**Kick-off: reconfigurable wheeled explorer rover**

Our research group is studying how a lander could cross the rough surface of a metal asteroid. They need a wheeled rover that changes its own stance, so that they can try out ways of driving and stepping. It is a bench demonstrator, not flight hardware. We build one this year.

**What it has to do**
- Drive at 0.3 m/s on a level floor and turn on the spot.
- Go from resting on its belly to 100 mm of ground clearance under its own power.
- At 90 mm of clearance, change its wheelbase by at least 100 mm while standing.
- Lift any one wheel 45 mm, to set it on a step, while the other wheels carry the rover.
- Carry a 0.3 kg instrument on a flat top.

**Limits**
- Folded, and apart from its cables, it fits a storage crate 370 x 320 mm inside and 250 mm high.
- At most 4 kg, so that one person can set it down among obstacles.
- It runs on a cable from our 12 V, 30 A bench supply and draws no more than 250 W, even with every drive held fast.
- A second cable brings serial commands and the operator's stop button. One press cuts all drives until a new start command. Sensors and data stay live.
- Dry indoor laboratory, normal gravity, short supervised runs.

**Making it**
We are a university prototyping workshop, and a small student team assembles by hand. There is no money for moulds or other dedicated tooling. This is a low-cost job: use hobby and catalogue components wherever they will do. The students will open the rover often, so ordinary hand tools must be enough.

The designer's answer:

**What one wheel has to carry**

The hard case isn't driving but stepping. With one wheel in the air, the remaining wheel on that side carries half the rover. My first mass budget is 3.1 kg. With catalogue motors added piece by piece it grows to an estimated 3.6 kg, so I size with that: (3.56 + 0.3) / 2 = 1.93 kg, or 19 N on one wheel. On four wheels each carries about 9.5 N.

**Two links for each wheel**

Wheelbase and ride height must change separately. One swinging arm per wheel would save four drives, but each ride height then fixes where the wheel stands, apart from its mirror position. So each of the four wheels gets a two-link leg with a driven hip and knee, all axes running across the box. There is no steering pivot; the rover turns by skidding.

I choose 88 mm tyres from one-tenth model buggies, a box 95 mm high with the hips at half height, and links of 60 mm. Straight down, the clearance is 120 + 44 - 47.5 = 116.5 mm. Links of 50 mm would give 96.5 mm and miss the target. The level, straight leg sets the upper limit: 19 N x 0.12 m = 2.28 N m at the hip and 1.14 N m at the knee. Links of 70 mm would ask 2.66 N m, more than the hip drive below is rated for.

The hips stand 135 mm apart, so the front and rear legs of one side can reach each other. Spreading them until they couldn't would make the box far too long for the crate. I leave that to the controller, which must limit each leg against its neighbour.

**Getting torque and wires through the hip**

A 37 mm gearmotor gives 0.95 N m, too little by itself. The knee servo I have in mind is good for 1.4 N m continuously, also too little. I put a 20-tooth pinion and a 60-tooth gear after the gearmotor. That makes 2.85 N m before friction, which I rate at 2.6, at 10 rpm or 60 degrees a second. At the 3.6 N m peak the tooth force is 3.6 / 0.030 = 120 N. The gear is 7075 aluminium with a 5 mm face, the pinion C45 steel.

The motors lie across the box, and each reaches 87.5 mm in from the side. Tail to tail they would need 175 mm of width. Because the pinion sits diagonally below the hip, and the far side is the near side turned round, opposite motors pass each other with their axes 47 mm apart. The box stays 146 mm wide and all four drives are identical.

A solid 8 mm shaft would carry the torque, but the leads for the knee and wheel would have to go round it through 280 degrees of travel. I make the shaft 15 mm with a 9.8 mm bore, which passes the leads with their plugs on. A 12-way capsule slip ring behind it keeps them from twisting. It costs more than a loop of wire, but nothing flexes inside the shaft. A ring magnet in the shaft's end gives two Hall sensors the absolute hip angle.

The two hip bearings are 21 mm apart and the wheel's middle is 76 mm beyond the outer one, so the wheel's load alone puts 19 x 76 / 21 = 69 N on the inner one. The same overhang tries to roll the sides of the box inward. An aluminium tie rod above each pair of hips and the floor below, 86 mm apart, take it with 19 x 70.5 / 86 = 16 N each.

A pin in the gear meets a lug in the housing just beyond 140 degrees each way. It is a hard stop with no buffer, so the controller has to slow the hip first.

**Knee and wheel**

A gearmotor 60 mm long can't lie across a thigh 32 mm thick. A low-profile servo can. Its stall torque is 5.5 N m; I rate it at a quarter of that and cap it at 3.5 N m. Its spline shouldn't carry the leg, so a hub in two flanged bearings does. Their centres are only 5 mm apart, which keeps the leg thin. The wheel's load alone puts 19 x 33 / 5 = 125 N on the inner one, and any play there is magnified at least sixfold at the wheel. That stays open: the lean at the wheel must be worked out from the bearings' play, and if it is too much for stepping, the two must stand further apart.

The wheel has a 25 mm gearmotor on its axle, reaching 13 mm into the rim. Left outside the rim, the motors would add at least 26 mm to the width; tail-to-tail hip motors would add 29 mm. The rover is 334 mm wide over its wheel studs, so either would fit the crate, but both together make 389 mm and don't. An adapter in two ball bearings carries the wheel, and the motor's 4 mm shaft gives only torque.

**Making a single rover**

Flat box panels and the dark side rails are laser-cut from 3 mm ABS. Its fumes are toxic, so the workshop must first confirm that its extraction is fit for them; otherwise these parts are milled. End caps, hip housings, thighs and shins are filament-printed in ABS, the rims in PETG. Printed bores aren't true enough for bearings, so I print them small and finish them on the mill. Where plastic has to hold a screw that is often undone, it gets a brass insert. Shafts, hubs and adapters are turned from 7075 bar. The blind spline in each knee hub and the blind D-bore in each wheel adapter can't be turned. How to cut them without a dedicated broach must be worked out before release. Gearmotors, servos, slip rings, tyres and all 24 bearings are bought.

**Wiring**

The supply enters at one end and data at the other, each through a clamping gland. The controller sits on a tray between the hip motors, with a fuse for each leg. Each hip has its own driver board. The stop loop drops a relay and clears a latch that only a new start command sets again; logic is fed ahead of the relay. The wheel lead leaves the thigh through a right-angle strain relief and runs up the outside of the leg. It slides in a clip on the shin, with slack for the knee.

**Putting it together and opening it**

The tray goes on the floor first. Each side rail comes complete with two hip drives, then come the tie rods, one end cap, the side strips, the other end cap, the legs and finally the two lid halves. A hip motor comes out on its plate, but the lid, the tie rod above it and its driver board come off first. For two of the four, so does the controller, whose wings overhang them. The thigh has to be opened too, because the slip ring's leads run through the shaft and must be unplugged there before board and plate can come away.

**Check against the brief**

The knees' own angle sensors, named below, aren't in the model that follows. They must be added before release.

- Speed: met. 77 rpm x 276 mm round the tyre is 0.35 m/s.
- Turning on the spot: to be tested. With the load shared equally, a tyre slips at 9.5 N x 0.044 m = 0.42 N m with a friction of 1, against 0.45 rated, which leaves little for an off-centre payload. On three wheels the lone wheel could ask twice that, so the rover mustn't turn then.
- Clearance: met, 116.5 mm. Rising from the belly on four straight, level legs asks 9.5 N x 0.12 m = 1.14 N m of each hip, of 2.6, and half that of each knee.
- Wheelbase: met. At 90 mm of clearance each axle can go from below its hip to 75 mm outward, 150 mm in all.
- Step: met on paper, with the lean from the knee bearings' play still open. From the driving stance, a thigh raised to 5 degrees above level, with its shin 70 degrees below, lifts the wheel 51 mm. The other wheel of that side first moves in, to 25 mm from the box's middle lengthwise; the edge of the support then passes 38 mm from the box's middle. The two axles move 123 mm lengthwise toward that edge in all. With roughly 0.4 kg a leg, all counted at the axle, that shifts the centre of mass 0.4 x 123 / 3.86 = 13 mm.
- Payload: met on paper. Hip 2.28 of 2.6 N m, knee 1.14 of 1.4. At the full 4 kg, with the instrument in the middle of the top, the hip needs 2.53 N m, almost all it has.
- Crate: met. 334 x 277 x 201 mm, glands included.
- Mass: estimated at 3.6 kg, to be weighed.
- Power: to be tested. Full stall current is 5.1 A a leg, 245 W for four, and the logic brings that to the limit. The servo cap should bring this to about 16 A, or 200 W with the logic. Uncapped, it would stand right at the 20 A main fuse.
- Stop: missed in one point. The circuit cuts all twelve drives and keeps data, encoders and hip sensors live, but the sensors inside the knee servos lose power with their motors. Each knee needs an angle sensor of its own, fed ahead of the relay like the wheel's encoder. The slip ring has one way left for its signal, but servo and screw take both ends of the knee hub, so a place beside the hub must still be worked out. No joint has a brake, so a standing rover may sink when stopped, onto a hand if one is under it. So a 300 mm length of 100 mm square timber comes with the rover, and nobody reaches under the belly unless it stands there. With the legs straight down it has 16.5 mm to spare. It is longer than the box and is pushed in by its end, so the hand on it stays outside. How fast the loaded rover sinks has to be tested.
- Hand tools: met for opening the box and for reaching a wheel motor's screws. The lid needs only a 2 mm hexagon key. The motor's screws lie behind the wheel's two bearings, and a press fit in the housing would call for a puller there. Their outer rings slide in it instead, with 0.02 mm of play, and the retainer holds the flanged one. With wheel and retainer off, the adapter comes out by its stud, bearings and all.
- Cost: not costed. The slip rings and servos deserve the first look.

Two more weak spots: the servos send no angle back, so until the knees have their own sensors the controller knows only what it asked of them. And only bearing shields keep dirt out, which limits the rover to a clean floor.

design.py (build123d, millimetres) builds the pieces and their assembly, and ends with product, the parts list, where each made piece names the folder of its shop programs. Its other words: bodies: what moves as one, the first standing still; joins: how the copies of a body hold; joints: a tree, each at 0 in the pose drawn; flexible: thin and springy; couples: gears, screws, belts and cables; cables: drawn only; order: each copy with the way it comes from, and how far; show: about six seconds of the product at work; carries: the load of its use; yearly: how many are made in a year; spec: the ratings, loads, sizes and flows of such a product; drives: what moves each axis; tools: tool points with their payload; balances: it walks, flies, swims or balances. Part 1 of 3:

FILE: design.py
"""Reconfigurable explorer rover: a tethered box on four two-link legs, with a driven hip, knee and wheel on each."""

from math import acos, atan2, cos, degrees, hypot, pi, radians, sin, sqrt, tan

from build123d import *


# ---------------------------------------------------------------- skeleton
BOX_L, BOX_H = 265, 95
BOX_W = 146
HIP_X, HIP_Z = 67.5, BOX_H / 2
THIGH_L = SHIN_L = 60
HIP_SWING, KNEE_SWING = 140, 100  # each way, from straight outward and from a straight leg
# name, hand (1 near, -1 far), x of the hip, thigh angle, knee bend, angle of a spoke
POSE = [("near rear", 1, -HIP_X, 54, 78, 58), ("near front", 1, HIP_X, 65, 48, 36),
        ("far rear", -1, -HIP_X, 65, 59, 10), ("far front", -1, HIP_X, 76, 45, 40)]

# ---------------------------------------------------------------- fasteners and fits
M3, M3_CORE, M3_CLEAR, M3_SINK = 3, 2.5, 3.4, 6.72  # ISO 10642 countersink
M3_COARSE = 3.6  # ISO 273 coarse, for screws far apart between two printed pieces
M4, M4_CLEAR, M2, M2_CLEAR = 4, 4.5, 2, 2.2
WASHER_T = 0.5  # ISO 7089 M3
INSERT_D, INSERT_L, INSERT_HOLE = 4, 5, 7  # M3 heat-set insert
BOSS_D = 8
PILOT_D, PILOT_DEPTH, PILOT_BOSS = 2.3, 10, 7  # for 2.9 mm thread-forming screws
LEAD_IN = 0.4
PLAY = 0.2  # between printed or laser-cut pieces; twice this round a pilot
HEX, HEX_PLAY = 12, 0.1  # the 12 mm wheel hexagon of model cars
DOWEL_D, DOWEL_L, KNEE_DOWEL_L = 3, 10, 8  # ISO 2338
DOWEL_SEAT, DOWEL_TIGHT, DOWEL_SLIP = DOWEL_D - 0.03, DOWEL_D - 0.02, DOWEL_D + 0.02  # pressed in plastic, pressed in aluminium, sliding
# 6802ZZ ball bearings, a flanged and a plain one at each hip and wheel
BRG_BORE, BRG_D, BRG_W, BRG_FLANGE_D, BRG_FLANGE = 15, 24, 5, 26, 1.1
BRG_SEAT, BRG_SLIP, JOURNAL = BRG_D - 0.07, BRG_D + 0.02, BRG_BORE + 0.01  # pressed in plastic, sliding, m5
BRG_RING_D, BRG_LAND = 17.9, 17.5  # the inner ring, and a shoulder that touches only it
BRG_FLANGE_ROOM = BRG_FLANGE_D + 2 * PLAY

# ---------------------------------------------------------------- box
PANEL, BAND, CAP_DEPTH = 3, 24, 8
PANEL_L = BOX_L - 2 * CAP_DEPTH - PLAY
STRIP_H = (BOX_H - BAND) / 2 - PANEL - PLAY / 2
STRIP_Y = BOX_H / 2 - PANEL - STRIP_H / 2
PANEL_SCREW_X, STRIP_SCREW_Y = 119, 27
FLOOR_SCREW_Y = 58
LID_W, LID_SCREW_PITCH = BOX_W / 2 - PLAY / 2, 48  # screws
LID_Y = BOX_W / 2 - LID_W / 2
CAP_FACE, CAP_WALL, CAP_REACH, CAP_TOP_R, CAP_FOOT_R = 2, 1.6, 19, 4, 2
RAIL_HOLE, RAIL_SCREW_X = 19, 24  # behind each thigh
CENTRE_PLATE, CENTRE_PLATE_T = 10, 1
SEAM_W, SEAM_DEPTH = 0.45, 0.3
RAIL_LAMP_X, RAIL_LAMP_D, RAIL_LAMP_HOLE = 127, 3, 3.1
END_LAMP_Y, END_LAMP_D, LAMP_PITCH = -30, 5, 2.54
GLAND_D = 12  # M12 cable gland, its body inside the box

# board tray and controller board
TRAY_W, TRAY_T, TRAY_RUNNER, TRAY_EAR_W, TRAY_EAR_T = 48, 2, 9, 14, 3
BOARD_T, BOARD_HOLE, BOARD_R = 1.6, 3.2, 2
CONTROLLER_W, CONTROLLER_L, CONTROLLER_Z = 50, 122, 45  # 1 mm clear of the tray's post at each end
CONTROLLER_SPAN, CONTROLLER_WING = 72, 40  # over the two wings that carry the tethers' sockets
CONTROLLER_HOLES = [(x, y) for x in (-20.5, 20.5) for y in (-14, 14)] + [(0, -57), (0, 57)]
LEG_SOCKET_X, LEG_SOCKET_Y, LEG_SOCKET_H, SOCKET_H = 19, 49.5, 11, 7

# ---------------------------------------------------------------- hip drive
# In the hip, leg and wheel pieces z is the distance outward from the side of the box.
MODULE, PINION_TEETH, GEAR_TEETH, BACKLASH = 1, 20, 60, 0.06
CENTRES, MOTOR_ANGLE = MODULE * (PINION_TEETH + GEAR_TEETH) / 2, -45
HOUSING_WALL, GEAR_ROOM, PINION_ROOM = 2, 65, 27
HOUSING_Z, PLATE_Z, PLATE_T = -PANEL, -25, 2.5
MOTOR_Z = PLATE_Z - PLATE_T
POST_R, PLATE_SCREW_ANGLES, BOARD_BOSS_ANGLES = 37, (0, 135, 270), (25, 90, 155)
PLATE_DOWEL_ANGLES, PLATE_DOWEL_Z, PLATE_DOWEL_HOLE, PLATE_DOWEL_BOSS = (55, 200), -28, 9, 7
FOOT_X, FOOT_Z, FOOT_END = (-20, 11), -11, -17
RAIL_BOSS_Z = HOUSING_Z - INSERT_HOLE - 1
STOP_R, STOP_PIN_D, STOP_PIN_L, STOP_PIN_Z, STOP_ARC, STOP_LUG_Z = 17.5, 4, 12, -18.5, 64, -12.6
OUTER_BRG_Z, INNER_BRG_Z = HOUSING_Z - BRG_W, -24  # the faces that hold the gear between them
GEAR_Z, GEAR_HUB_D, GEAR_BORE, GEAR_LAND = (-18.5, -13.5), 22, JOURNAL + 0.02, 0.5
GEAR_HOLE_D, GEAR_HOLE_R, STOP_HOLE_D = 15, 19, STOP_PIN_D - 0.02
PINION_Z, PINION_HUB_D, PINION_END, PINION_SCREW_Z = (-19.5, -12.5), 12, -6, -9.2
KEY, KEY_L, KEY_SEAT, KEYWAY_R = 3, 10, 1.8, 8.9  # DIN 6885 A 3 x 3 x 10
KEY_Z = sum(GEAR_Z) / 2
CLIP_GROOVE_D, CLIP_GROOVE_W, CLIP_T = 14.3, 1.1, 1  # DIN 471, 15 mm
CLIP_Z = INNER_BRG_Z - BRG_W
MAGNET_D, MAGNET_BORE, MAGNET_W, MAGNET_SEAT = 13, 10, 4, 13.15  # the seat leaves room for glue
SHAFT_END, SHAFT_BORE, SHAFT_BORE_END = -35, 9.8, 22
FLANGE_D, FLANGE_Z, FLANGE_PCD = 34, (1, 5.5), 26
WINDOW_W, WINDOW_Z, WINDOW_ANGLE = 8, (7, 24), 135  # the leads leave the shaft here
# 37 mm gearmotor
HIP_MOTOR_D, HIP_GEARBOX_L, HIP_CAN_D, HIP_MOTOR_L, HIP_MOTOR_OFFSET = 37, 26.5, 33, 60, 7
HIP_PILOT_D, HIP_PILOT_L, HIP_MOTOR_PCD, HIP_MOTOR_HOLES = 12, 6, 31, (30, 150, 210, 330)
HIP_SHAFT_D, HIP_SHAFT_L, SHAFT_FLAT, MOTOR_THREAD = 6, 21, 0.5, 5
PINION_FLAT, HIP_SOCKET_Z = HIP_SHAFT_D / 2 - SHAFT_FLAT + 0.02, -54
# leg board, seen from its parts
LEG_BOARD_W, LEG_BOARD_Y, LEG_BOARD_TAB, LEG_BOARD_EYE, LEG_BOARD_Z = 76, (6, 41), 26, 10.5, -38
SOCKET_ROW, HALL_R = 36.5, 15
SOCKETS = {"supply": (15, SOCKET_ROW - 1), "servo": (31.5, SOCKET_ROW), "wheel": (-12.5, SOCKET_ROW), "hip": (-28.5, SOCKET_ROW), "lamp": (-21, 10)}
# 12-way capsule slip ring on the leg board, and the rubber sleeve by which the hip shaft turns it
SLIP_D, SLIP_L, SLIP_FLANGE_D, SLIP_FLANGE_T, SLIP_PCD, ROTOR_D, ROTOR_L = 12.5, 17, 24, 1.2, 18, 5, 7
SLEEVE_BORE, SLEEVE_L, SLEEVE_Z = 4.5, 10, LEG_BOARD_Z + 0.5  # it is stretched over the rotor
# tie rod across the tops of two opposite hip housings
TIE_Y, TIE_W, TIE_T, TIE_SCREW_Z = 41.5, 10, 2.5, -14

# ---------------------------------------------------------------- thigh
HIP_R, KNEE_R = 37, 25
LEG_GAP, THIGH_FLOOR, THIGH_WALL, COVER_Z, COVER_T = 2, 4, 1.6, 31, 3
COVER_FACE = COVER_Z + COVER_T
COVER_SCREWS = [(-32.5, 0), (24, -27.5), (THIGH_L + 20.5, 0), (24, 27.5)]
PEG_R, PEG_D = 18.5, 6
PEG_HOLE = PEG_D + 3 * PLAY  # all four printed pegs enter the cover at once
PEG_POST_D, LUG_D, LUG_Z = 7.6, 7.2, 23
HUB_BOSS_D, HUB_BOSS_Z, HUB_BOSS_BORE = 40, 10.5, 18
# the wheel lead and its right-angle strain relief
WHEEL_LEAD_D, ELBOW_W, ELBOW_L, ELBOW_H = 4, 11, 8, 7
LEAD_HOLE, LEAD_HOLE_Z = 9.5, 16.5
# knee servo, low profile, 25-tooth spline
SERVO_L, SERVO_W, SERVO_H, SERVO_OFFSET, SERVO_TOWER_D, SERVO_TOWER_H = 40, 20, 22, 10, 13, 24.8
SERVO_TAB_L, SERVO_TAB_W, SERVO_TAB_Z, SERVO_TAB_T, SERVO_HOLES = 53, 18, 14.5, 2.5, (48, 10)
SPLINE_D, SPLINE_ROOT_D, SPLINE_TEETH, SPLINE_H, SPLINE_THREAD, SPLINE_PLAY, SPLINE_FLOAT = 5.9, 5.4, 25, 29, 7, 0.04, 0.5
SERVO_X, SERVO_Z, SERVO_POST_T, SERVO_VENT = THIGH_L - SERVO_OFFSET, 2.5, 6.4, 3
SERVO_GROMMET_D, SERVO_GROMMET_L, SERVO_GROMMET_Z = 4.5, 3, SERVO_Z + 4.5
SPLINE_END = SERVO_Z + SPLINE_H
# two F6801ZZ flanged ball bearings and the knee hub
KNEE_BRG_BORE, KNEE_BRG_D, KNEE_BRG_FLANGE_D, KNEE_RING_D, KNEE_LAND = 12, 21, 23, 14.9, 14.5
KNEE_SEAT, KNEE_JOURNAL, KNEE_GROOVE_D = KNEE_BRG_D - 0.07, KNEE_BRG_BORE + 0.01, 11.5  # DIN 471, 12 mm
KNEE_BRG_Z = (COVER_Z - BRG_FLANGE, COVER_Z - BRG_FLANGE + 2 * BRG_W)
KNEE_FLANGE_ROOM = KNEE_BRG_FLANGE_D + 3 * PLAY
KNEE_BOSS_D, KNEE_BOSS_Z = 26.5, 38.5  # 0.3 short of the outer flange, so that the inner rings always meet
KNEE_HUB_Z, KNEE_FLANGE_D, KNEE_FLANGE_Z, KNEE_PCD, KNEE_NOSE_D, KNEE_THREAD = (27.6, 50.9), 28, (40.4, 43.4), 22, 6, 9

# ---------------------------------------------------------------- shin and wheel
SHIN_R = 17
SHIN_Z, SHIN_SKIN, SHIN_WALL, SHIN_POCKET_X, SHIN_RECESS_D, SHIN_DOWEL_Z = (35, 51), 2.4, 2.5, 43, 29, 49
KNEE_STOP, KNEE_STOP_W = KNEE_SWING + 3, 8  # the bend at which a lug of the shin meets the thigh, and the lug's width
GUIDE_D, GUIDE_WALL, GUIDE_W, GUIDE_X, GUIDE_Z, GUIDE_SCREW = 6.4, 1, 6.4, 24, 39.5, 7.8  # P-clip in which the wheel lead slides
GUIDE_R = GUIDE_D / 2 + GUIDE_WALL
# 25 mm gearmotor, its housing and cap
WHEEL_MOTOR_D, WHEEL_GEARBOX_L, WHEEL_CAN_D, WHEEL_MOTOR_L, WHEEL_MOTOR_Z = 25, 23, 24.4, 62, 66
WHEEL_PILOT_D, WHEEL_PILOT_L, WHEEL_MOTOR_PITCH, WHEEL_SHAFT_D, WHEEL_SHAFT_L = 7, 2.5, 17, 4, 12
WHEEL_SOCKET_X, WHEEL_SOCKET_W, WHEEL_SOCKET_Z = -20, 10.5, 15
POD_D, POD_SPIGOT_Z, POD_FLANGE_T, POD_PITCH = 29, 43, 4, 26
POD_CAP_WALL, POD_CAP_PILOT, CHIMNEY_X, CHIMNEY_W, CHIMNEY_SLOT_Z = 1.2, 3, -26, 11.4, 18.5
WHEEL_BRG_Z, RETAINER_T, RETAINER_BORE, RETAINER_PITCH = 79.8, 3.1, 21.5, 33
POD_NOSE = WHEEL_BRG_Z - BRG_FLANGE
ADAPTER_START, ADAPTER_FACE, STUD_END, STUD_RELIEF = 69, 85, 94, 1.5
ADAPTER_ENTRY_D, ADAPTER_D_Z, ADAPTER_D_PLAY, ADAPTER_CORE, ADAPTER_BORE_END = 4.2, (72.5, 78.5), 0.05, 3, 80
TYRE_D, RIM_D = 88, 61
WHEEL_Z = (53, 88)
WHEEL_MID, WHEEL_W = sum(WHEEL_Z) / 2, WHEEL_Z[1] - WHEEL_Z[0]
BEAD_D, RIM_WALL, RIM_LIP = 56, 1.4, 1.5
SPOKES, SPOKE_ROOT, SPOKE_TIP, SPOKE_T, SPOKE_GROOVE = 5, 12, 4.5, 5, 1.2
RIM_HUB_D, RIM_HUB_Z, RIM_CUP_D, RIM_WEB = 19, 80.4, 13, 2
KNOBS, KNOB_H, TYRE_WALL, TYRE_RING_D, TYRE_RING_W = 36, 2.5, 1.8, 74, 1.4

CUT = Mode.SUBTRACT


# ================================================================ features that many pieces share
def polar(r, angle):
    return r * cos(radians(angle)), r * sin(radians(angle))


def rod(d, z0, z1, mode=Mode.ADD):
    with Locations((0, 0, (z0 + z1) / 2)):
        Cylinder(d / 2, abs(z1 - z0), mode=mode)


def block(length, width, z0, z1, mode=Mode.ADD):
    with Locations((0, 0, (z0 + z1) / 2)):
        Box(length, width, abs(z1 - z0), mode=mode)


def sink(d, mouth, z, out=1):
    """A 90 degree countersink from the hole d to the diameter mouth, in the face at z that looks along out."""
    depth = (mouth - d) / 2
    with Locations((0, 0, z - out * depth / 2)):
        Cone(*(d / 2, mouth / 2)[::out], depth, mode=CUT)


def lead_in(d, z, out=1):
    sink(d, d + 2 * LEAD_IN, z, out)


def sunk_hole(z, through, out=1, d=M3_CLEAR):
    rod(d, z, z - out * through, CUT)
    sink(d, M3_SINK, z, out)


def hexagon(across, z0, z1, mode=Mode.ADD):
    with BuildSketch(Plane.XY.offset(z0)) as flats:
        RegularPolygon(across / 2, 6, major_radius=False, rotation=30)
    extrude(flats.sketch, amount=z1 - z0, mode=mode)


def hex_socket(z_mouth, z_floor):
    hexagon(HEX + HEX_PLAY, z_mouth, z_floor, CUT)
    sink(HEX, HEX / cos(pi / 6) + 2 * LEAD_IN, z_mouth, -1)


def section(points):
    """The half section of a round piece, from (diameter, z) corners."""
    with BuildSketch(Plane.XZ) as half:
        with BuildLine():
            Polyline([(d / 2, z) for d, z in points], close=True)
        make_face()
    return half.sketch


def wrap(z, *circles):
    """The outline that a band takes round circles (x, y, r), given counter-clockwise, at height z."""
    pairs = list(zip(circles, circles[1:] + circles[:1]))
    normals = [degrees(atan2(b[1] - a[1], b[0] - a[0]) - acos((a[2] - b[2]) / hypot(b[0] - a[0], b[1] - a[1]))) for a, b in pairs]
    with BuildSketch(Plane.XY.offset(z)) as outline:
        with BuildLine():
            for k, (a, b) in enumerate(pairs):
                CenterArc(a[:2], a[2], normals[k - 1], (normals[k] - normals[k - 1]) % 360)
                Line(*(Vector(c[:2]) + Vector(polar(c[2], normals[k])) for c in (a, b)))
        make_face()
    return outline.sketch


def involute(teeth, z):
    """What the hob leaves at height z: 20 degree teeth, the first on +x. The turned blank gives their tips."""
    pitch_r = MODULE * teeth / 2
    base_r, root_r, tip_r = pitch_r * cos(radians(20)), pitch_r - 1.25 * MODULE, pitch_r + 1.1 * MODULE
    unrolled = lambda r: tan(acos(min(base_r / r, 1))) - acos(min(base_r / r, 1))
    half = lambda r: degrees((pi * MODULE / 2 - BACKLASH) / (2 * pitch_r) + unrolled(pitch_r) - unrolled(r))
    radii = [root_r + (tip_r - root_r) * k / 5 for k in range(6)]
    with BuildSketch(Plane.XY.offset(z)) as outline:
        with BuildLine():
            for k in range(teeth):
                at, step = 360 * k / teeth, 360 / teeth
                for side in (-1, 1):
                    Spline([polar(r, at + side * half(r)) for r in radii])
                CenterArc((0, 0), tip_r, at - half(tip_r), 2 * half(tip_r))
                CenterArc((0, 0), root_r, at + half(root_r), step - 2 * half(root_r))
        make_face()
    return outline.sketch


def d_hole(d, flat, z0, z1):
    """The hole for a motor's D-shaft, with its flat toward +x."""
    with BuildSketch(Plane.XY.offset(z0)) as outline:
        Circle(d / 2)
        with Locations((flat + d / 2, 0)):
            Rectangle(d, d, mode=CUT)
    extrude(outline.sketch, amount=z1 - z0, mode=CUT)


def clip_groove(d, z):
    """For a retaining ring that bears on the face at z."""
    revolve(section([(d, z), (d + 4, z), (d + 4, z - CLIP_GROOVE_W), (d, z - CLIP_GROOVE_W)]), Axis.Z, mode=CUT)


def spline_corners(play=0):
    return [polar(((SPLINE_D, SPLINE_ROOT_D)[k % 2] + play) / 2, 180 * k / SPLINE_TEETH) for k in range(2 * SPLINE_TEETH)]


def facing(point, way):
    """A place whose z axis points along way."""
    return Location(Plane(origin=point, z_dir=way))


# ================================================================ box
PINION_AT = polar(CENTRES, MOTOR_ANGLE)
HIP_MOTOR = Pos(*PINION_AT, MOTOR_Z) * Rot(0, 0, MOTOR_ANGLE)
HIP_MOTOR_SCREWS = [tuple(Vector(-HIP_MOTOR_OFFSET, 0) + Vector(polar(HIP_MOTOR_PCD / 2, a)))[:2] for a in HIP_MOTOR_HOLES]
INSIDE_Y = BOX_H / 2 - PANEL
FLOOR_HOLES = [(x, y) for x in (-PANEL_SCREW_X, PANEL_SCREW_X) for y in (-FLOOR_SCREW_Y, FLOOR_SCREW_Y)]
FOOT_HOLES = [(x + hand * foot, -hand * (BOX_W / 2 + FOOT_Z)) for _, hand, x, *_ in POSE for foot in FOOT_X]
LID_HOLES = [(x, y * LID_SCREW_PITCH / 2) for x in (-PANEL_SCREW_X, PANEL_SCREW_X) for y in (-1, 1)]
STRIP_HOLES = [(x, STRIP_SCREW_Y - STRIP_Y) for x in (-PANEL_SCREW_X, PANEL_SCREW_X)]
RAIL_HOLES = [(hip + x, 0) for hip in (-HIP_X, HIP_X) for x in (-RAIL_SCREW_X, RAIL_SCREW_X)]
CAP_SCREW_Z = PANEL_SCREW_X - BOX_L / 2
CAP_INSERTS = ([facing((s * (BOX_W / 2 - PANEL), y, CAP_SCREW_Z), (s, 0, 0)) for s in (-1, 1) for y in (-STRIP_SCREW_Y, STRIP_SCREW_Y)]
               + [facing((s * LID_Y + k * LID_SCREW_PITCH / 2, INSIDE_Y, CAP_SCREW_Z), (0, 1, 0)) for s in (-1, 1) for k in (-1, 1)]
               + [facing((s * FLOOR_SCREW_Y, -INSIDE_Y, CAP_SCREW_Z), (0, -1, 0)) for s in (-1, 1)])
TRAY_INSERTS = [facing((0, s * (BOX_W / 2 - PANEL), HIP_Z), (0, s, 0)) for s in (-1, 1)]


def panel(length, width, holes):
    with BuildPart() as part:
        with BuildSketch():
            Rectangle(length, width)
        extrude(amount=PANEL)
        with Locations(*holes):
            sunk_hole(PANEL, PANEL)
    return part.part


def make_floor():
    with BuildPart() as part:
        with BuildSketch():
            Rectangle(PANEL_L, BOX_W)
        extrude(amount=PANEL)
        with Locations(*FLOOR_HOLES, *FOOT_HOLES):
            sunk_hole(0, PANEL, -1)
    return part.part


def make_lid_half():
    return panel(PANEL_L, LID_W, LID_HOLES)


def make_side_strip():
    return panel(PANEL_L, STRIP_H, STRIP_HOLES)


def make_side_rail():
    with BuildPart() as part:
        add(panel(BOX_L, BAND, RAIL_HOLES))
        with Locations((-HIP_X, 0), (HIP_X, 0)):
            rod(RAIL_HOLE, 0, PANEL, CUT)
        sunk_hole(PANEL + CENTRE_PLATE_T, PANEL + CENTRE_PLATE_T)
        with Locations((RAIL_LAMP_X, 0)):
            rod(RAIL_LAMP_HOLE, 0, PANEL, CUT)
        # the end caps' seams run on across the band as engraved lines
        with Locations((-PANEL_L / 2, 0), (PANEL_L / 2, 0)):
            block(SEAM_W, BAND, PANEL - SEAM_DEPTH, PANEL, CUT)
    return part.part


def make_centre_plate():
    """Its screw is sunk, so that the wheel motors pass over it."""
    with BuildPart() as part:
        with BuildSketch():
            RectangleRounded(CENTRE_PLATE, CENTRE_PLATE, 1)
        extrude(amount=CENTRE_PLATE_T)
        sunk_hole(CENTRE_PLATE_T, CENTRE_PLATE_T)
    return part.part


def make_end_cap():
    """A tray whose stepped rim carries all the panels. Its outer face lies at z = 0, and y is up."""
    step_w, step_h = BOX_W - 2 * PANEL, BOX_H - 2 * PANEL
    with BuildPart() as part:
        block(BOX_W, BOX_H, -CAP_DEPTH, 0)
        fillet(part.faces().sort_by(Axis.Z)[-1].edges().sort_by(Axis.Y)[-1], CAP_TOP_R)
        fillet(part.faces().sort_by(Axis.Z)[-1].edges().sort_by(Axis.Y)[0], CAP_FOOT_R)
        block(step_w, step_h, -CAP_REACH, -CAP_DEPTH)
        with BuildSketch(Plane.XY.offset(-CAP_REACH)):
            RectangleRounded(step_w - 2 * CAP_WALL, step_h - 2 * CAP_WALL, 3)
        extrude(amount=CAP_REACH - CAP_FACE, mode=CUT)
        # a rib behind each insert
        for place in CAP_INSERTS:
            inward = -Plane(place).z_dir
            middle = place.position + inward * (INSERT_HOLE + 1) / 2
            with Locations((middle.X, middle.Y)):
                block(BOSS_D, INSERT_HOLE + 1, -CAP_REACH, -CAP_FACE)
        with Locations(*CAP_INSERTS):
            rod(INSERT_D, -INSERT_HOLE, 0, CUT)
        # the rails run through to the end
        with Locations((-BOX_W / 2, 0), (BOX_W / 2, 0)):
            block(2 * PANEL, BAND + PLAY, -CAP_DEPTH, 0, CUT)
        # an open slot, so that the cap slides off past the rail's lamp
        with BuildSketch(Plane.YZ.offset(-BOX_W / 2)):
            SlotCenterPoint((0, -CAP_REACH), (0, RAIL_LAMP_X - BOX_L / 2), RAIL_LAMP_D + 2)
        extrude(amount=PANEL + CAP_WALL, mode=CUT)
        rod(GLAND_D + PLAY, -CAP_FACE, 0, CUT)
        with Locations((0, END_LAMP_Y)):
            rod(END_LAMP_D + PLAY, -CAP_FACE, 0, CUT)
    return part.part


def make_board_tray():
    """Ties the two rails together at their centre screws and carries the controller above the motors."""
    length, top = BOX_W - 2 * PANEL, HIP_Z + BOSS_D / 2 + 1
    with BuildPart() as part:
        with BuildSketch(Plane.XY.offset(PANEL)):
            RectangleRounded(TRAY_W, 4 * TRAY_RUNNER, PILOT_BOSS / 2)
            RectangleRounded(TRAY_W - 2 * TRAY_RUNNER, 2 * TRAY_RUNNER, 3, mode=CUT)
            Rectangle(TRAY_EAR_W, length)
        extrude(amount=TRAY_T)
        block(TRAY_EAR_T, length, PANEL, PANEL + 8)
        for side in (-1, 1):
            with Locations((0, side * (length - TRAY_EAR_T) / 2)):
                block(TRAY_EAR_W, TRAY_EAR_T, PANEL, top)
            with Locations((0, side * (length - INSERT_HOLE - 1) / 2)):
                block(BOSS_D, INSERT_HOLE + 1, PANEL, top)
        with Locations(*TRAY_INSERTS):
            rod(INSERT_D, -INSERT_HOLE, 0, CUT)
        with Locations(*CONTROLLER_HOLES):
            rod(PILOT_BOSS, PANEL, CONTROLLER_Z)
            rod(PILOT_D, CONTROLLER_Z - PILOT_DEPTH, CONTROLLER_Z, CUT)
    return part.part


def make_controller_board():
    with BuildPart() as part:
        with BuildSketch() as outline:
            Rectangle(CONTROLLER_W, CONTROLLER_L)
            Rectangle(CONTROLLER_SPAN, CONTROLLER_WING)
            fillet(outline.vertices(), BOARD_R)
            with Locations(*CONTROLLER_HOLES):
                Circle(BOARD_HOLE / 2, mode=CUT)
        extrude(amount=BOARD_T)
    return part.part


# ================================================================ hip drive
PLATE_SCREWS = [polar(POST_R, a) for a in PLATE_SCREW_ANGLES]
PLATE_MOTOR_HOLES = [tuple((HIP_MOTOR * Pos(*at)).position)[:2] for at in HIP_MOTOR_SCREWS]
BOARD_SCREWS = [polar(POST_R, a) for a in BOARD_BOSS_ANGLES]
PLATE_DOWELS = [polar(POST_R, a) for a in PLATE_DOWEL_ANGLES]
SLIP_SCREWS = [polar(SLIP_PCD / 2, a) for a in range(90, 450, 120)]
HOUSING_INSERTS = ([facing((x, 0, HOUSING_Z), (0, 0, 1)) for x in (-RAIL_SCREW_X, RAIL_SCREW_X)]
                   + [facing((x, -INSIDE_Y, FOOT_Z), (0, -1, 0)) for x in FOOT_X]
                   + [facing((*at, PLATE_Z), (0, 0, -1)) for at in PLATE_SCREWS]
                   + [facing((*at, LEG_BOARD_Z), (0, 0, -1)) for at in BOARD_SCREWS]
                   + [facing((0, TIE_Y, TIE_SCREW_Z), (0, 1, 0))])
FLANGE_HOLES = [polar(FLANGE_PCD / 2, a) for a in range(0, 360, 90)]
FLANGE_DOWELS = [polar(FLANGE_PCD / 2, a) for a in range(45, 360, 90)]
TIE_HOLES = [(0, s * (BOX_W / 2 + TIE_SCREW_Z)) for s in (-1, 1)]
GEAR_HOLES = [polar(GEAR_HOLE_R, a) for a in range(0, 360, 90)]
STOP_HOLES = [polar(STOP_R, a) for a in range(45, 360, 90)]  # one for each of the four legs
C = 2 * LEAD_IN  # what a lead-in takes off a diameter
# turned outlines as (diameter, z), from the inner end outward
SHAFT_INNER = [(JOURNAL - C, SHAFT_END), (JOURNAL, SHAFT_END + LEAD_IN), (JOURNAL, HOUSING_Z), (BRG_LAND, HOUSING_Z),
               (BRG_LAND, FLANGE_Z[0]), (FLANGE_D - C, FLANGE_Z[0]), (FLANGE_D, FLANGE_Z[0] + LEAD_IN)]
SHAFT_OUTER = [(FLANGE_D, FLANGE_Z[1] - LEAD_IN), (FLANGE_D - C, FLANGE_Z[1]), (BRG_BORE, FLANGE_Z[1]), (BRG_BORE, COVER_Z - LEAD_IN), (BRG_BORE - C, COVER_Z)]
GEAR_TIP_D, PINION_TIP_D = MODULE * (GEAR_TEETH + 2), MODULE * (PINION_TEETH + 2)
GEAR_INNER = [(BRG_LAND, INNER_BRG_Z), (BRG_LAND, INNER_BRG_Z + GEAR_LAND), (GEAR_HUB_D, INNER_BRG_Z + GEAR_LAND), (GEAR_HUB_D, GEAR_Z[0]),
              (GEAR_TIP_D - C, GEAR_Z[0]), (GEAR_TIP_D, GEAR_Z[0] + LEAD_IN)]
GEAR_OUTER = [(GEAR_TIP_D, GEAR_Z[1] - LEAD_IN), (GEAR_TIP_D - C, GEAR_Z[1]), (GEAR_HUB_D, GEAR_Z[1]), (GEAR_HUB_D, OUTER_BRG_Z - GEAR_LAND),
              (BRG_LAND, OUTER_BRG_Z - GEAR_LAND), (BRG_LAND, OUTER_BRG_Z)]
PINION_INNER = [(PINION_TIP_D - C, PINION_Z[0]), (PINION_TIP_D, PINION_Z[0] + LEAD_IN)]
PINION_OUTER = [(PINION_TIP_D, PINION_Z[1] - LEAD_IN), (PINION_TIP_D - C, PINION_Z[1]), (PINION_HUB_D, PINION_Z[1]),
                (PINION_HUB_D, PINION_END - LEAD_IN), (PINION_HUB_D - C, PINION_END)]


def turned(outline):
    revolve(section([(0, outline[0][1]), *outline, (0, outline[-1][1])]), Axis.Z)


def gear_case(z):
    """The outline that the hip housing and its motor plate share."""
    with BuildSketch(Plane.XY.offset(z)) as outline:
        Circle(GEAR_ROOM / 2 + HOUSING_WALL)
        with Locations(PINION_AT):
            Circle(PINION_ROOM / 2 + HOUSING_WALL)
        with Locations(*PLATE_SCREWS):
            Circle(BOSS_D / 2)
        with Locations(*PLATE_DOWELS):
            Circle(PLATE_DOWEL_BOSS / 2)
        fillet(outline.vertices().filter_by(lambda v: abs(hypot(v.X, v.Y) - GEAR_ROOM / 2 - HOUSING_WALL) < 0.01), 1.5)
    return outline.sketch


def make_hip_housing():
    back = HOUSING_Z - HOUSING_WALL
    with BuildPart() as part:
        extrude(gear_case(PLATE_Z), amount=HOUSING_Z - PLATE_Z)
        with Locations(*[(x, 10 - INSIDE_Y) for x in FOOT_X]):
            block(BOSS_D, 20, FOOT_END, HOUSING_Z)
        with Locations(*BOARD_SCREWS):
            rod(BOSS_D, LEG_BOARD_Z, HOUSING_Z)
        # the tie rod's seat
        with Locations((0, TIE_Y - BOSS_D / 2)):
            block(BOSS_D + 1, BOSS_D, PLATE_Z, HOUSING_Z)
        rod(GEAR_ROOM, PLATE_Z, back, CUT)
        with Locations(PINION_AT):
            rod(PINION_ROOM, PLATE_Z, back, CUT)
        # bearing boss, bosses for the rail's screws, and the lug that the gear's stop pin meets
        rod(BRG_D + 6, OUTER_BRG_Z, back)
        with Locations((-RAIL_SCREW_X, 0), (RAIL_SCREW_X, 0)):
            rod(BOSS_D, RAIL_BOSS_Z, back)
        lug = section([(2 * STOP_R + d, z) for d, z in ((-6, back), (4, back), (4, STOP_LUG_Z), (-6, STOP_LUG_Z))])
        revolve(lug.rotate(Axis.Z, 90 - STOP_ARC / 2), Axis.Z, STOP_ARC)
        # the rail shuts the outer bearing's flange into this recess, which alone sets the shaft's place along its axis
        rod(BRG_SEAT, OUTER_BRG_Z, HOUSING_Z, CUT)
        rod(BRG_FLANGE_ROOM, HOUSING_Z - BRG_FLANGE, HOUSING_Z, CUT)
        lead_in(BRG_SEAT, HOUSING_Z - BRG_FLANGE)
        with Locations(*PLATE_DOWELS):
            rod(DOWEL_SEAT, PLATE_Z, PLATE_Z + PLATE_DOWEL_HOLE, CUT)
        with Locations(*HOUSING_INSERTS):
            rod(INSERT_D, -INSERT_HOLE, 0, CUT)
    return part.part


def make_motor_plate():
    """Sets the gear centres. Two dowels locate it on the housing; the inner bearing floats in it, so that it lifts off with the motor."""
    with BuildPart() as part:
        extrude(gear_case(MOTOR_Z), amount=PLATE_T)
        with Locations(*BOARD_SCREWS):
            rod(BOSS_D + 5 * PLAY, MOTOR_Z, PLATE_Z, CUT)
        with Locations(*PLATE_DOWELS):
            rod(DOWEL_SLIP, MOTOR_Z, PLATE_Z, CUT)
            lead_in(DOWEL_SLIP, PLATE_Z)
        rod(BRG_SLIP, MOTOR_Z, PLATE_Z, CUT)
        lead_in(BRG_SLIP, PLATE_Z)
        with Locations(PINION_AT):
            rod(HIP_PILOT_D, MOTOR_Z, PLATE_Z, CUT)
            lead_in(HIP_PILOT_D, MOTOR_Z, -1)
        with Locations(*PLATE_SCREWS, *PLATE_MOTOR_HOLES):
            rod(M3_CLEAR, MOTOR_Z, PLATE_Z, CUT)
    return part.part


def key_outline():
    with BuildSketch(Plane.YZ.offset(BRG_BORE / 2 - KEY_SEAT)) as outline:
        with Locations((0, KEY_Z)):
            SlotOverall(KEY_L, KEY, rotation=90)
    return outline.sketch


def make_hip_shaft():
    """Hollow for the leg's leads. The flange drives the thigh by four dowels, and the end steadies its cover."""
    with BuildPart() as part:
        turned(SHAFT_INNER + SHAFT_OUTER)
        clip_groove(CLIP_GROOVE_D, CLIP_Z)
        point = SHAFT_BORE / 2 / tan(radians(70))
        revolve(section([(0, SHAFT_END), (SHAFT_BORE, SHAFT_END), (SHAFT_BORE, SHAFT_BORE_END), (0, SHAFT_BORE_END + point)]), Axis.Z, mode=CUT)
        # the magnet lies inside the end, so that ring, bearing and gear all come off over it
        rod(MAGNET_SEAT, SHAFT_END, SHAFT_END + MAGNET_W, CUT)
        sink(MAGNET_SEAT, MAGNET_SEAT + 0.6, SHAFT_END, -1)
        rod(M4, SHAFT_BORE_END, COVER_Z, CUT)
        with Locations(*FLANGE_HOLES):
            rod(M3, *FLANGE_Z, CUT)
        with Locations(*FLANGE_DOWELS):
            rod(DOWEL_TIGHT, *FLANGE_Z, CUT)
        with BuildSketch(Plane.YZ):
            with Locations((0, sum(WINDOW_Z) / 2)):
                SlotOverall(WINDOW_Z[1] - WINDOW_Z[0], WINDOW_W, rotation=90)
        extrude(amount=BRG_BORE, both=True, mode=CUT)
        extrude(key_outline(), amount=KEY, mode=CUT)
    return part.part


def make_hip_gear():
    with BuildPart() as part:
        turned(GEAR_INNER + GEAR_OUTER)
        extrude(involute(GEAR_TEETH, INNER_BRG_Z), amount=OUTER_BRG_Z - INNER_BRG_Z, mode=Mode.INTERSECT)
        rod(GEAR_BORE, INNER_BRG_Z, OUTER_BRG_Z, CUT)
        lead_in(GEAR_BORE, OUTER_BRG_Z)
        with Locations((KEYWAY_R / 2, 0)):
            block(KEYWAY_R, KEY, INNER_BRG_Z, OUTER_BRG_Z, CUT)
        with Locations(*GEAR_HOLES):
            rod(GEAR_HOLE_D, *GEAR_Z, CUT)
        with Locations(*STOP_HOLES):
            rod(STOP_HOLE_D, *GEAR_Z, CUT)
    return part.part


def make_hip_pinion():
    with BuildPart() as part:
        turned(PINION_INNER + PINION_OUTER)
        extrude(involute(PINION_TEETH, PINION_Z[0]), amount=PINION_END - PINION_Z[0], mode=Mode.INTERSECT)
        # the bore has the flat of the motor's shaft; the set screw only keeps it on
        d_hole(HIP_SHAFT_D, PINION_FLAT, PINION_Z[0], PINION_END)
        sink(2 * PINION_FLAT - PLAY, HIP_SHAFT_D + 2 * LEAD_IN, PINION_Z[0], -1)
        with Locations(facing((0, 0, PINION_SCREW_Z), (1, 0, 0))):
            rod(M3, 0, PINION_HUB_D, CUT)
    return part.part


def make_leg_board():
    """Two H-bridges, the slip ring on its tab, and the Hall sensors that read the hip's magnet. The leads' plugs pass its eye."""
    with BuildPart() as part:
        with BuildSketch() as outline:
            with Locations((0, sum(LEG_BOARD_Y) / 2)):
                Rectangle(LEG_BOARD_W, LEG_BOARD_Y[1] - LEG_BOARD_Y[0])
            Circle(LEG_BOARD_TAB / 2)
            fillet(outline.vertices().filter_by(lambda v: v.Y > LEG_BOARD_Y[0] - 1), BOARD_R)
            Circle(LEG_BOARD_EYE / 2, mode=CUT)
            with Locations(*BOARD_SCREWS):
                Circle(BOARD_HOLE / 2, mode=CUT)
            with Locations(*SLIP_SCREWS):
                Circle(M2_CLEAR / 2, mode=CUT)
        extrude(amount=BOARD_T)
    return part.part


def make_tie_rod():
    """With the floor, it takes the moment of the wheels, which stand far outside the hips. It is screwed on from above."""
    with BuildPart() as part:
        with BuildSketch():
            SlotCenterPoint((0, 0), TIE_HOLES[1], TIE_W)
        extrude(amount=TIE_T)
        with Locations(*TIE_HOLES):
            sunk_hole(TIE_T, TIE_T)
    return part.part


# ================================================================ thigh
PEGS = [polar(PEG_R, a) for a in range(0, 360, 90)]
THIGH_SCREWS = [polar(FLANGE_PCD / 2, WINDOW_ANGLE + a) for a in range(0, 360, 90)]
THIGH_DOWELS = [polar(FLANGE_PCD / 2, a) for a in range(0, 360, 90)]
FLANK_NORMAL = degrees(acos((HIP_R - KNEE_R) / THIGH_L))
LUGS = [Pos(*at) * Rot(0, 0, outward) for at, outward in zip(COVER_SCREWS, (180, -FLANK_NORMAL, 0, FLANK_NORMAL))]
SERVO_SCREWS = [(SERVO_X + x * SERVO_HOLES[0] / 2, y * SERVO_HOLES[1] / 2) for x in (-1, 1) for y in (-1, 1)]
SERVO_TABS = (SERVO_Z + SERVO_TAB_Z, SERVO_Z + SERVO_TAB_Z + SERVO_TAB_T)
KNEE_DOWELS = [polar(KNEE_PCD / 2, a) for a in range(45, 360, 90)]
KNEE_HUB_INNER = [(KNEE_JOURNAL - C, KNEE_HUB_Z[0]), (KNEE_JOURNAL, KNEE_HUB_Z[0] + LEAD_IN), (KNEE_JOURNAL, KNEE_BRG_Z[1]), (KNEE_LAND, KNEE_BRG_Z[1]),
                  (KNEE_LAND, KNEE_FLANGE_Z[0]), (KNEE_FLANGE_D - C, KNEE_FLANGE_Z[0]), (KNEE_FLANGE_D, KNEE_FLANGE_Z[0] + LEAD_IN)]
KNEE_HUB_OUTER = [(KNEE_FLANGE_D, KNEE_FLANGE_Z[1] - LEAD_IN), (KNEE_FLANGE_D - C, KNEE_FLANGE_Z[1]), (KNEE_NOSE_D, KNEE_FLANGE_Z[1]),
                  (KNEE_NOSE_D, KNEE_HUB_Z[1] - LEAD_IN), (KNEE_NOSE_D - C, KNEE_HUB_Z[1])]
KNEE_SOCKET_END, KNEE_NOSE_HOLE = SPLINE_END + SPLINE_FLOAT, KNEE_NOSE_D + 0.03


def egg(z, inset=0):
    return wrap(z, (0, 0, HIP_R - inset), (THIGH_L, 0, KNEE_R - inset))


def make_thigh_shell():
    # a lug for a cover screw, which grows out of the wall at 45 degrees
    with BuildPart() as lug:
        with BuildSketch(Plane.XY.offset(COVER_Z)):
            SlotCenterPoint((LUG_D / 2, 0), (0, 0), LUG_D)
        extrude(amount=THIGH_FLOOR - COVER_Z)
        split(bisect_by=Plane((-LUG_D / 2, 0, LUG_Z), z_dir=(1, 0, 1)))
    with BuildPart() as part:
        extrude(egg(LEG_GAP), amount=COVER_Z - LEG_GAP)
        chamfer(part.faces().sort_by(Axis.Z)[0].edges(), LEAD_IN)
        extrude(egg(THIGH_FLOOR, THIGH_WALL), amount=COVER_Z - THIGH_FLOOR, mode=CUT)
        with Locations(*LUGS):
            add(lug.part)
        extrude(egg(LEG_GAP), amount=COVER_Z - LEG_GAP, mode=Mode.INTERSECT)
        with Locations(*COVER_SCREWS):
            rod(INSERT_D, COVER_Z - INSERT_HOLE, COVER_Z, CUT)
        # seat on the hip flange
        rod(HUB_BOSS_D, THIGH_FLOOR, HUB_BOSS_Z)
        with Locations(*PEGS):
            rod(PEG_POST_D, THIGH_FLOOR, COVER_Z)
            rod(PEG_D, COVER_Z, COVER_FACE)
        chamfer(part.edges().group_by(Axis.Z)[-1], LEAD_IN)
        rod(FLANGE_D + 2 * PLAY, LEG_GAP, FLANGE_Z[1], CUT)
        lead_in(FLANGE_D + 2 * PLAY, LEG_GAP, -1)
        rod(HUB_BOSS_BORE, FLANGE_Z[1], HUB_BOSS_Z, CUT)
        with Locations(*THIGH_SCREWS):
            rod(M3_CLEAR, FLANGE_Z[1], HUB_BOSS_Z, CUT)
        with Locations(*THIGH_DOWELS):
            rod(DOWEL_SLIP, FLANGE_Z[1], HUB_BOSS_Z, CUT)
            lead_in(DOWEL_SLIP, FLANGE_Z[1], -1)
        # the servo's base hangs in a window, and the gap round it lets its heat out
        with BuildSketch(Plane.XY.offset(LEG_GAP)):
            with Locations((SERVO_X, 0)):
                RectangleRounded(SERVO_L + 2 * SERVO_VENT, SERVO_W + 2 * SERVO_VENT, SERVO_VENT)
        extrude(amount=THIGH_FLOOR - LEG_GAP, mode=CUT)
        # a hole for the wheel lead on each flank, so that one shell serves all four legs; the spare one is a vent
        for side in (-1, 1):
            with Locations(Rot(0, 0, side * WINDOW_ANGLE) * facing((HIP_R, 0, LEAD_HOLE_Z), (1, 0, 0))):
                rod(LEAD_HOLE, -2 * THIGH_WALL, 0, CUT)
    return part.part


def make_thigh_cover():
    """Carries the whole knee: the servo is centred by the hub, in the cover's bearings, before its screws are tightened."""
    with BuildPart() as part:
        extrude(egg(COVER_Z), amount=COVER_T)
        chamfer(part.faces().sort_by(Axis.Z)[-1].edges(), LEAD_IN)
        rod(M4_CLEAR, COVER_Z, COVER_FACE, CUT)
        with Locations(*PEGS):
            rod(PEG_HOLE, COVER_Z, COVER_FACE, CUT)
        with Locations(*COVER_SCREWS):
            sunk_hole(COVER_FACE, COVER_T, d=M3_COARSE)
        # a post over each of the servo's tabs, clear of the shell's lug
        with Locations(*[(SERVO_X + s * SERVO_HOLES[0] / 2, 0) for s in (-1, 1)]):
            block(SERVO_POST_T, SERVO_TAB_W, SERVO_TABS[1], COVER_Z)
        with Locations(*SERVO_SCREWS):
            rod(PILOT_D, SERVO_TABS[1], SERVO_TABS[1] + PILOT_DEPTH, CUT)
        with Locations(COVER_SCREWS[2]):
            rod(LUG_D + 4 * PLAY, SERVO_TABS[1], COVER_Z, CUT)
        # seat of the two knee bearings
        with Locations((THIGH_L, 0)):
            rod(KNEE_FLANGE_ROOM, SERVO_TABS[1], COVER_Z, CUT)
            rod(KNEE_BOSS_D, COVER_FACE, KNEE_BOSS_Z)
            rod(KNEE_SEAT, COVER_Z, KNEE_BOSS_Z, CUT)
            lead_in(KNEE_SEAT, COVER_Z, -1)
            lead_in(KNEE_SEAT, KNEE_BOSS_Z)
    return part.part


def make_knee_hub():
    """Slides on the servo's spline and drives the shin by four dowels. The washer squeezes the shin onto the flange by 0.1, and stops on the nose."""
    with BuildPart() as part:
        turned(KNEE_HUB_INNER + KNEE_HUB_OUTER)
        clip_groove(KNEE_GROOVE_D, KNEE_BRG_Z[0])
        rod(M3_CORE, *KNEE_HUB_Z, CUT)
        rod(M3, KNEE_HUB_Z[1] - KNEE_THREAD, KNEE_HUB_Z[1], CUT)
        with Locations(*KNEE_DOWELS):
            rod(DOWEL_TIGHT, *KNEE_FLANGE_Z, CUT)
        with BuildSketch(Plane.XY.offset(KNEE_HUB_Z[0])):
            Polygon(*spline_corners(SPLINE_PLAY), align=None)
        extrude(amount=KNEE_SOCKET_END - KNEE_HUB_Z[0], mode=CUT)
        lead_in(SPLINE_ROOT_D, KNEE_HUB_Z[0], -1)
    return part.part


# ================================================================ shin and wheel
WHEEL_MOTOR_SCREWS = [(0, s * WHEEL_MOTOR_PITCH / 2) for s in (-1, 1)]
# the housing's four screws: two go on through the shin into the cap, two into the shin's own inserts
CAP_SCREWS, POD_SCREWS = ([(x * POD_PITCH / 2, y * POD_PITCH / 2) for y in (1, -1)] for x in (-1, 1))
RETAINER_SCREWS = [(s * RETAINER_PITCH / 2, 0) for s in (-1, 1)]
POD_FACE, POD_SEAT = WHEEL_MOTOR_Z + WHEEL_PILOT_L, SHIN_Z[1] + POD_FLANGE_T
ADAPTER_COLLAR_Z, ADAPTER_HEX_Z = WHEEL_BRG_Z - 2 * BRG_W, WHEEL_BRG_Z + 0.1
ADAPTER_FLAT = WHEEL_SHAFT_D / 2 - SHAFT_FLAT + ADAPTER_D_PLAY / 2
ADAPTER_OUTLINE = [(BRG_LAND, ADAPTER_START), (BRG_LAND, ADAPTER_COLLAR_Z), (JOURNAL, ADAPTER_COLLAR_Z), (JOURNAL, WHEEL_BRG_Z - LEAD_IN), (BRG_BORE - 1, ADAPTER_HEX_Z),
                   (BRG_BORE - 1, ADAPTER_FACE - 0.6), (BRG_BORE - 2.2, ADAPTER_FACE), (M4, ADAPTER_FACE), (M4, STUD_END - 0.6), (M4 - 1.2, STUD_END)]


def pod_square(z):
    """The outline that the shin's end and the motor housing's flange share."""
    with BuildSketch(Plane.XY.offset(z)) as outline:
        RectangleRounded(2 * SHIN_R, 2 * SHIN_R, SHIN_R - POD_PITCH / 2)
    return outline.sketch

def make_shin():
    inner, outer = SHIN_Z
    with BuildPart() as part:
        with BuildSketch(Plane.XY.offset(inner)):
            SlotCenterPoint((SHIN_L / 2, 0), (0, 0), 2 * SHIN_R)
        extrude(amount=outer - inner)
        # its end behind the wheel is square
        extrude(pod_square(inner).moved(Pos(SHIN_L, 0)), amount=outer - inner)
        chamfer(part.faces().sort_by(Axis.Z)[-1].edges(), 0.6)
        # it covers the knee's bearing boss, and is solid from the hub's flange to the washer
        rod(SHIN_RECESS_D, inner, KNEE_FLANGE_Z[1], CUT)
        rod(KNEE_NOSE_HOLE, inner, outer, CUT)
        with Locations(*KNEE_DOWELS):
            rod(DOWEL_SLIP, inner, SHIN_DOWEL_Z, CUT)
        # a channel between knee and wheel, with a rib for the screw of the lead's clip on either flank
        with BuildSketch(Plane.XY.offset(inner)) as channel:
            Rectangle(SHIN_POCKET_X, 2 * (SHIN_R - SHIN_WALL), align=(Align.MIN, Align.CENTER))
            Circle(SHIN_R, mode=CUT)
            fillet(channel.vertices(), 1)
        extrude(amount=outer - SHIN_SKIN - inner, mode=CUT)
        with Locations((GUIDE_X, 0)):
            block(PILOT_BOSS, 2 * SHIN_R - SHIN_WALL, GUIDE_Z + GUIDE_SCREW - PILOT_BOSS / 2, outer)
        with Locations(*[facing((GUIDE_X, side * SHIN_R, GUIDE_Z + GUIDE_SCREW), (0, side, 0)) for side in (-1, 1)]):
            rod(PILOT_D, -PILOT_DEPTH, 0, CUT)
        # the knee's end stops: a lug behind each flank lands flat on the edge of the thigh's cover, and keeps the motor cap off it
        with BuildSketch(Plane.XY.offset(COVER_Z)):
            with Locations((SHIN_POCKET_X, SHIN_R)):
                Rectangle(SHIN_R, KNEE_STOP_W, align=Align.MAX)
            with PolarLocations(KNEE_R, 1, FLANK_NORMAL - KNEE_STOP):
                Rectangle(KNEE_R, 2 * THIGH_L, align=(Align.MAX, Align.CENTER), mode=CUT)
            mirror(about=Plane.XZ)
        extrude(amount=outer - SHIN_SKIN - COVER_Z)
        with Locations((SHIN_L, 0)):
            rod(POD_D + PLAY, inner, outer, CUT)
            lead_in(POD_D + PLAY, outer)
            lead_in(POD_D + PLAY, inner, -1)
            with Locations(*CAP_SCREWS):
                rod(M3_CLEAR, inner, outer, CUT)
                block(BOSS_D + 5 * PLAY, BOSS_D + 5 * PLAY, COVER_Z, inner, CUT)
            with Locations(*POD_SCREWS):
                rod(INSERT_D, outer - INSERT_HOLE, outer, CUT)
    return part.part


def make_wheel_motor_housing():
    """Holds the gearmotor by its face and the wheel's two bearings in front of it; its flange lies on the shin all round."""
    with BuildPart() as part:
        rod(POD_D, POD_SPIGOT_Z, POD_NOSE)
        chamfer(part.edges().group_by(Axis.Z)[0], LEAD_IN)
        extrude(pod_square(SHIN_Z[1]), amount=POD_FLANGE_T)
        with Locations(*CAP_SCREWS, *POD_SCREWS):
            rod(M3_CLEAR, SHIN_Z[1], POD_SEAT, CUT)
        with Locations(*RETAINER_SCREWS):
            rod(BOSS_D, POD_NOSE - INSERT_HOLE - 1, POD_NOSE)
            rod(INSERT_D, POD_NOSE - INSERT_HOLE, POD_NOSE, CUT)
        rod(WHEEL_MOTOR_D + 2 * PLAY, POD_SPIGOT_Z, WHEEL_MOTOR_Z, CUT)
        lead_in(WHEEL_MOTOR_D + 2 * PLAY, POD_SPIGOT_Z, -1)
        rod(WHEEL_PILOT_D, WHEEL_MOTOR_Z, POD_FACE, CUT)
        # the bearings slide out with the adapter, since the motor's screws lie behind them
        rod(BRG_SLIP, POD_FACE, POD_NOSE, CUT)
        lead_in(BRG_SLIP, POD_NOSE)
        with Locations(*WHEEL_MOTOR_SCREWS):
            sunk_hole(POD_FACE, WHEEL_PILOT_L)
    return part.part


def make_bearing_retainer():
    """Clamps the outer wheel bearing's flange on the housing's nose."""
    with BuildPart() as part:
        with BuildSketch(Plane.XY.offset(POD_NOSE)):
            Circle(POD_D / 2)
            SlotCenterToCenter(RETAINER_PITCH, BOSS_D + 2)
        extrude(amount=RETAINER_T)
        rod(BRG_FLANGE_ROOM, POD_NOSE, WHEEL_BRG_Z, CUT)
        rod(RETAINER_BORE, POD_NOSE, POD_NOSE + RETAINER_T, CUT)
        with Locations(*RETAINER_SCREWS):
            sunk_hole(POD_NOSE + RETAINER_T, RETAINER_T)
    return part.part


def make_wheel_motor_cap():
    """Covers the encoder, 1 mm clear of it. The lead drops into an open slot on either side of its chimney."""
    def room(z, wall):
        with BuildSketch(Plane.XY.offset(z)) as outline:
            Circle(POD_D / 2 - POD_CAP_WALL + wall)
            with Locations((CHIMNEY_X / 2, 0)):
                RectangleRounded(-CHIMNEY_X + 2 * wall, CHIMNEY_W + 2 * wall, 1 + wall)
        return outline.sketch

    top, foot, span = SHIN_Z[0], SHIN_Z[0] - INSERT_HOLE - 1, hypot(POD_PITCH, POD_PITCH) + BOSS_D + 1
    with BuildPart() as part:
        # two bosses, which grow out of the wall at 45 degrees
        with BuildSketch(Plane.XY.offset(LEG_GAP)):
            for x, y in CAP_SCREWS:
                SlotCenterPoint((x / 2, y / 2), (x, y), BOSS_D)
        extrude(amount=top - LEG_GAP)
        revolve(section([(0, foot - span / 2), (span, foot), (span, top), (0, top)]), Axis.Z, mode=Mode.INTERSECT)
        extrude(room(LEG_GAP, POD_CAP_WALL), amount=top - LEG_GAP)
        rod(POD_D, top, top + POD_CAP_PILOT)
        extrude(room(LEG_GAP + POD_CAP_WALL, 0), amount=top + POD_CAP_PILOT, mode=CUT)
        with Locations(*CAP_SCREWS):
            rod(INSERT_D, top - INSERT_HOLE, top, CUT)
        with BuildSketch(Plane.XZ):
            SlotCenterPoint((WHEEL_SOCKET_X, top), (WHEEL_SOCKET_X, CHIMNEY_SLOT_Z), WHEEL_LEAD_D + 3 * PLAY)
        extrude(amount=CHIMNEY_W / 2 + POD_CAP_WALL, both=True, mode=CUT)
    return part.part


def make_wheel_adapter():
    """The wheel's axle, with its 12 mm hexagon and M4 stud. It slides on the motor's 4 mm D-shaft, which so takes only torque."""
    with BuildPart() as part:
        turned(ADAPTER_OUTLINE)
        with BuildSketch(Plane.XY.offset(ADAPTER_HEX_Z)):
            Circle(BRG_BORE)
            RegularPolygon(HEX / 2, 6, major_radius=False, rotation=30, mode=CUT)
        extrude(amount=ADAPTER_FACE - ADAPTER_HEX_Z, mode=CUT)
        rod(ADAPTER_CORE, ADAPTER_START, ADAPTER_BORE_END, CUT)
        rod(ADAPTER_ENTRY_D, ADAPTER_START, ADAPTER_D_Z[0], CUT)
        lead_in(ADAPTER_ENTRY_D, ADAPTER_START, -1)
        d_hole(WHEEL_SHAFT_D + ADAPTER_D_PLAY, ADAPTER_FLAT, *ADAPTER_D_Z)
    return part.part


def make_rim():
    inner, outer = WHEEL_Z
    well, lip_rise = BEAD_D - 2 * RIM_WALL, (RIM_D - BEAD_D) / 2
    root, tip = RIM_HUB_D / 2 - 3, BEAD_D / 2 - RIM_WALL / 2
    with BuildPart() as spoke:
        with BuildSketch(Plane.XY.offset(outer - SPOKE_T)):
            Polygon((root, -SPOKE_ROOT / 2), (tip, -SPOKE_TIP / 2), (tip, SPOKE_TIP / 2), (root, SPOKE_ROOT / 2), align=None)
        extrude(amount=SPOKE_T)
        # a tapering flute between two raised edges
        for x, half in ((RIM_HUB_D / 2 + 1, 2.5 * SPOKE_GROOVE), (well / 2 - 1, 0.8 * SPOKE_GROOVE)):
            with BuildSketch(Plane.YZ.offset(x)):
                Polygon((-half, outer), (0, outer - half), (half, outer), align=None)
        loft(mode=CUT)
    with BuildPart() as part:
        revolve(section([(well, inner), (RIM_D, inner), (RIM_D, inner + RIM_LIP / 2), (BEAD_D, inner + RIM_LIP / 2 + lip_rise),
                         (BEAD_D, outer - RIM_LIP / 2 - lip_rise), (RIM_D, outer - RIM_LIP / 2), (RIM_D, outer), (well + 2, outer), (well, outer - 1)]), Axis.Z)
        with PolarLocations(0, SPOKES):
            add(spoke.part)
        rod(RIM_HUB_D, RIM_HUB_Z, outer)
        hex_socket(RIM_HUB_Z, ADAPTER_FACE)
        rod(M4_CLEAR, RIM_HUB_Z, outer, CUT)
        revolve(section([(0, ADAPTER_FACE + RIM_WEB), (RIM_CUP_D - 2, ADAPTER_FACE + RIM_WEB), (RIM_CUP_D, outer), (0, outer)]), Axis.Z, mode=CUT)
    return part.part


# ================================================================ bought parts
def both_sides(half):
    """A wheel's section from its outer half, given as (diameter, distance from the middle plane)."""
    return [(d, WHEEL_MID + z) for d, z in half] + [(d, WHEEL_MID - z) for d, z in reversed(half)]


def make_tyre():
    half, crown, bead = WHEEL_W / 2, TYRE_D - 2 * KNOB_H, WHEEL_W / 2 - RIM_LIP / 2 - (RIM_D - BEAD_D) / 2
    with BuildPart() as part:
        with BuildSketch(Plane.XZ.shift_origin((0, 0, WHEEL_MID))):
            with BuildLine():
                Polyline((RIM_D / 2, half - RIM_LIP / 2), (BEAD_D / 2, bead), (BEAD_D / 2, bead - 2), (RIM_D / 2 + 1, half - 3.2))
                ThreePointArc((RIM_D / 2 + 1, half - 3.2), (crown / 2 - 4.4, half - 2.6), (crown / 2 - TYRE_WALL, half - 7))
                Polyline((crown / 2 - TYRE_WALL, half - 7), (crown / 2 - TYRE_WALL, 0), (crown / 2, 0), (crown / 2, half - 6))
                ThreePointArc((crown / 2, half - 6), (crown / 2 - 4, half - 0.5), (RIM_D / 2, half - RIM_LIP / 2))
            make_face()
            # the raised ring of the side wall
            with Locations((TYRE_RING_D / 2, half - 0.5)):
                Circle(TYRE_RING_W / 2)
            mirror(about=Plane.XZ)
        revolve(axis=Axis.Z)
        # five staggered rows of knobs; the outer two wrap the shoulders
        pitch, knobs = 360 / KNOBS, []
        shoulder = [(crown - 1, half - 6.5), (TYRE_D, half - 6.5), (TYRE_D, half - 3.5), (crown - 0.5, half - 0.6), (crown - 5, half - 0.6), (crown - 5, half - 2)]
        middle = lambda z: [(crown - 1, z - 1.9), (TYRE_D, z - 1.9), (TYRE_D, z + 1.9), (crown - 1, z + 1.9)]
        for corners, shift in ((shoulder, 0), (middle(6.5), 0.5), (middle(0), 0), (middle(-6.5), 0.5), ([(d, -z) for d, z in shoulder], 0)):
            knob = revolve(section([(d, WHEEL_MID + z) for d, z in corners]), Axis.Z, 0.58 * pitch, mode=Mode.PRIVATE)
            knobs += [knob.rotate(Axis.Z, (k + shift + 0.1) * pitch) for k in range(KNOBS)]
        add(knobs)
    return part.part


def make_tyre_foam():
    inside = TYRE_D - 2 * KNOB_H - 2 * TYRE_WALL
    with BuildPart() as part:
        revolve(section(both_sides([(BEAD_D, 12), (inside - 4, 12), (inside, 10)])), Axis.Z)
    return part.part


def bearing_inner(bore, ring_d):
    """One face lies at z = 0 and it reaches to -z, like the outer ring."""
    with BuildPart() as part:
        rod(ring_d, -BRG_W, 0)
        rod(bore, -BRG_W, 0, CUT)
        chamfer(part.edges().filter_by(GeomType.CIRCLE).group_by(SortBy.RADIUS)[0], 0.3)
    return part.part
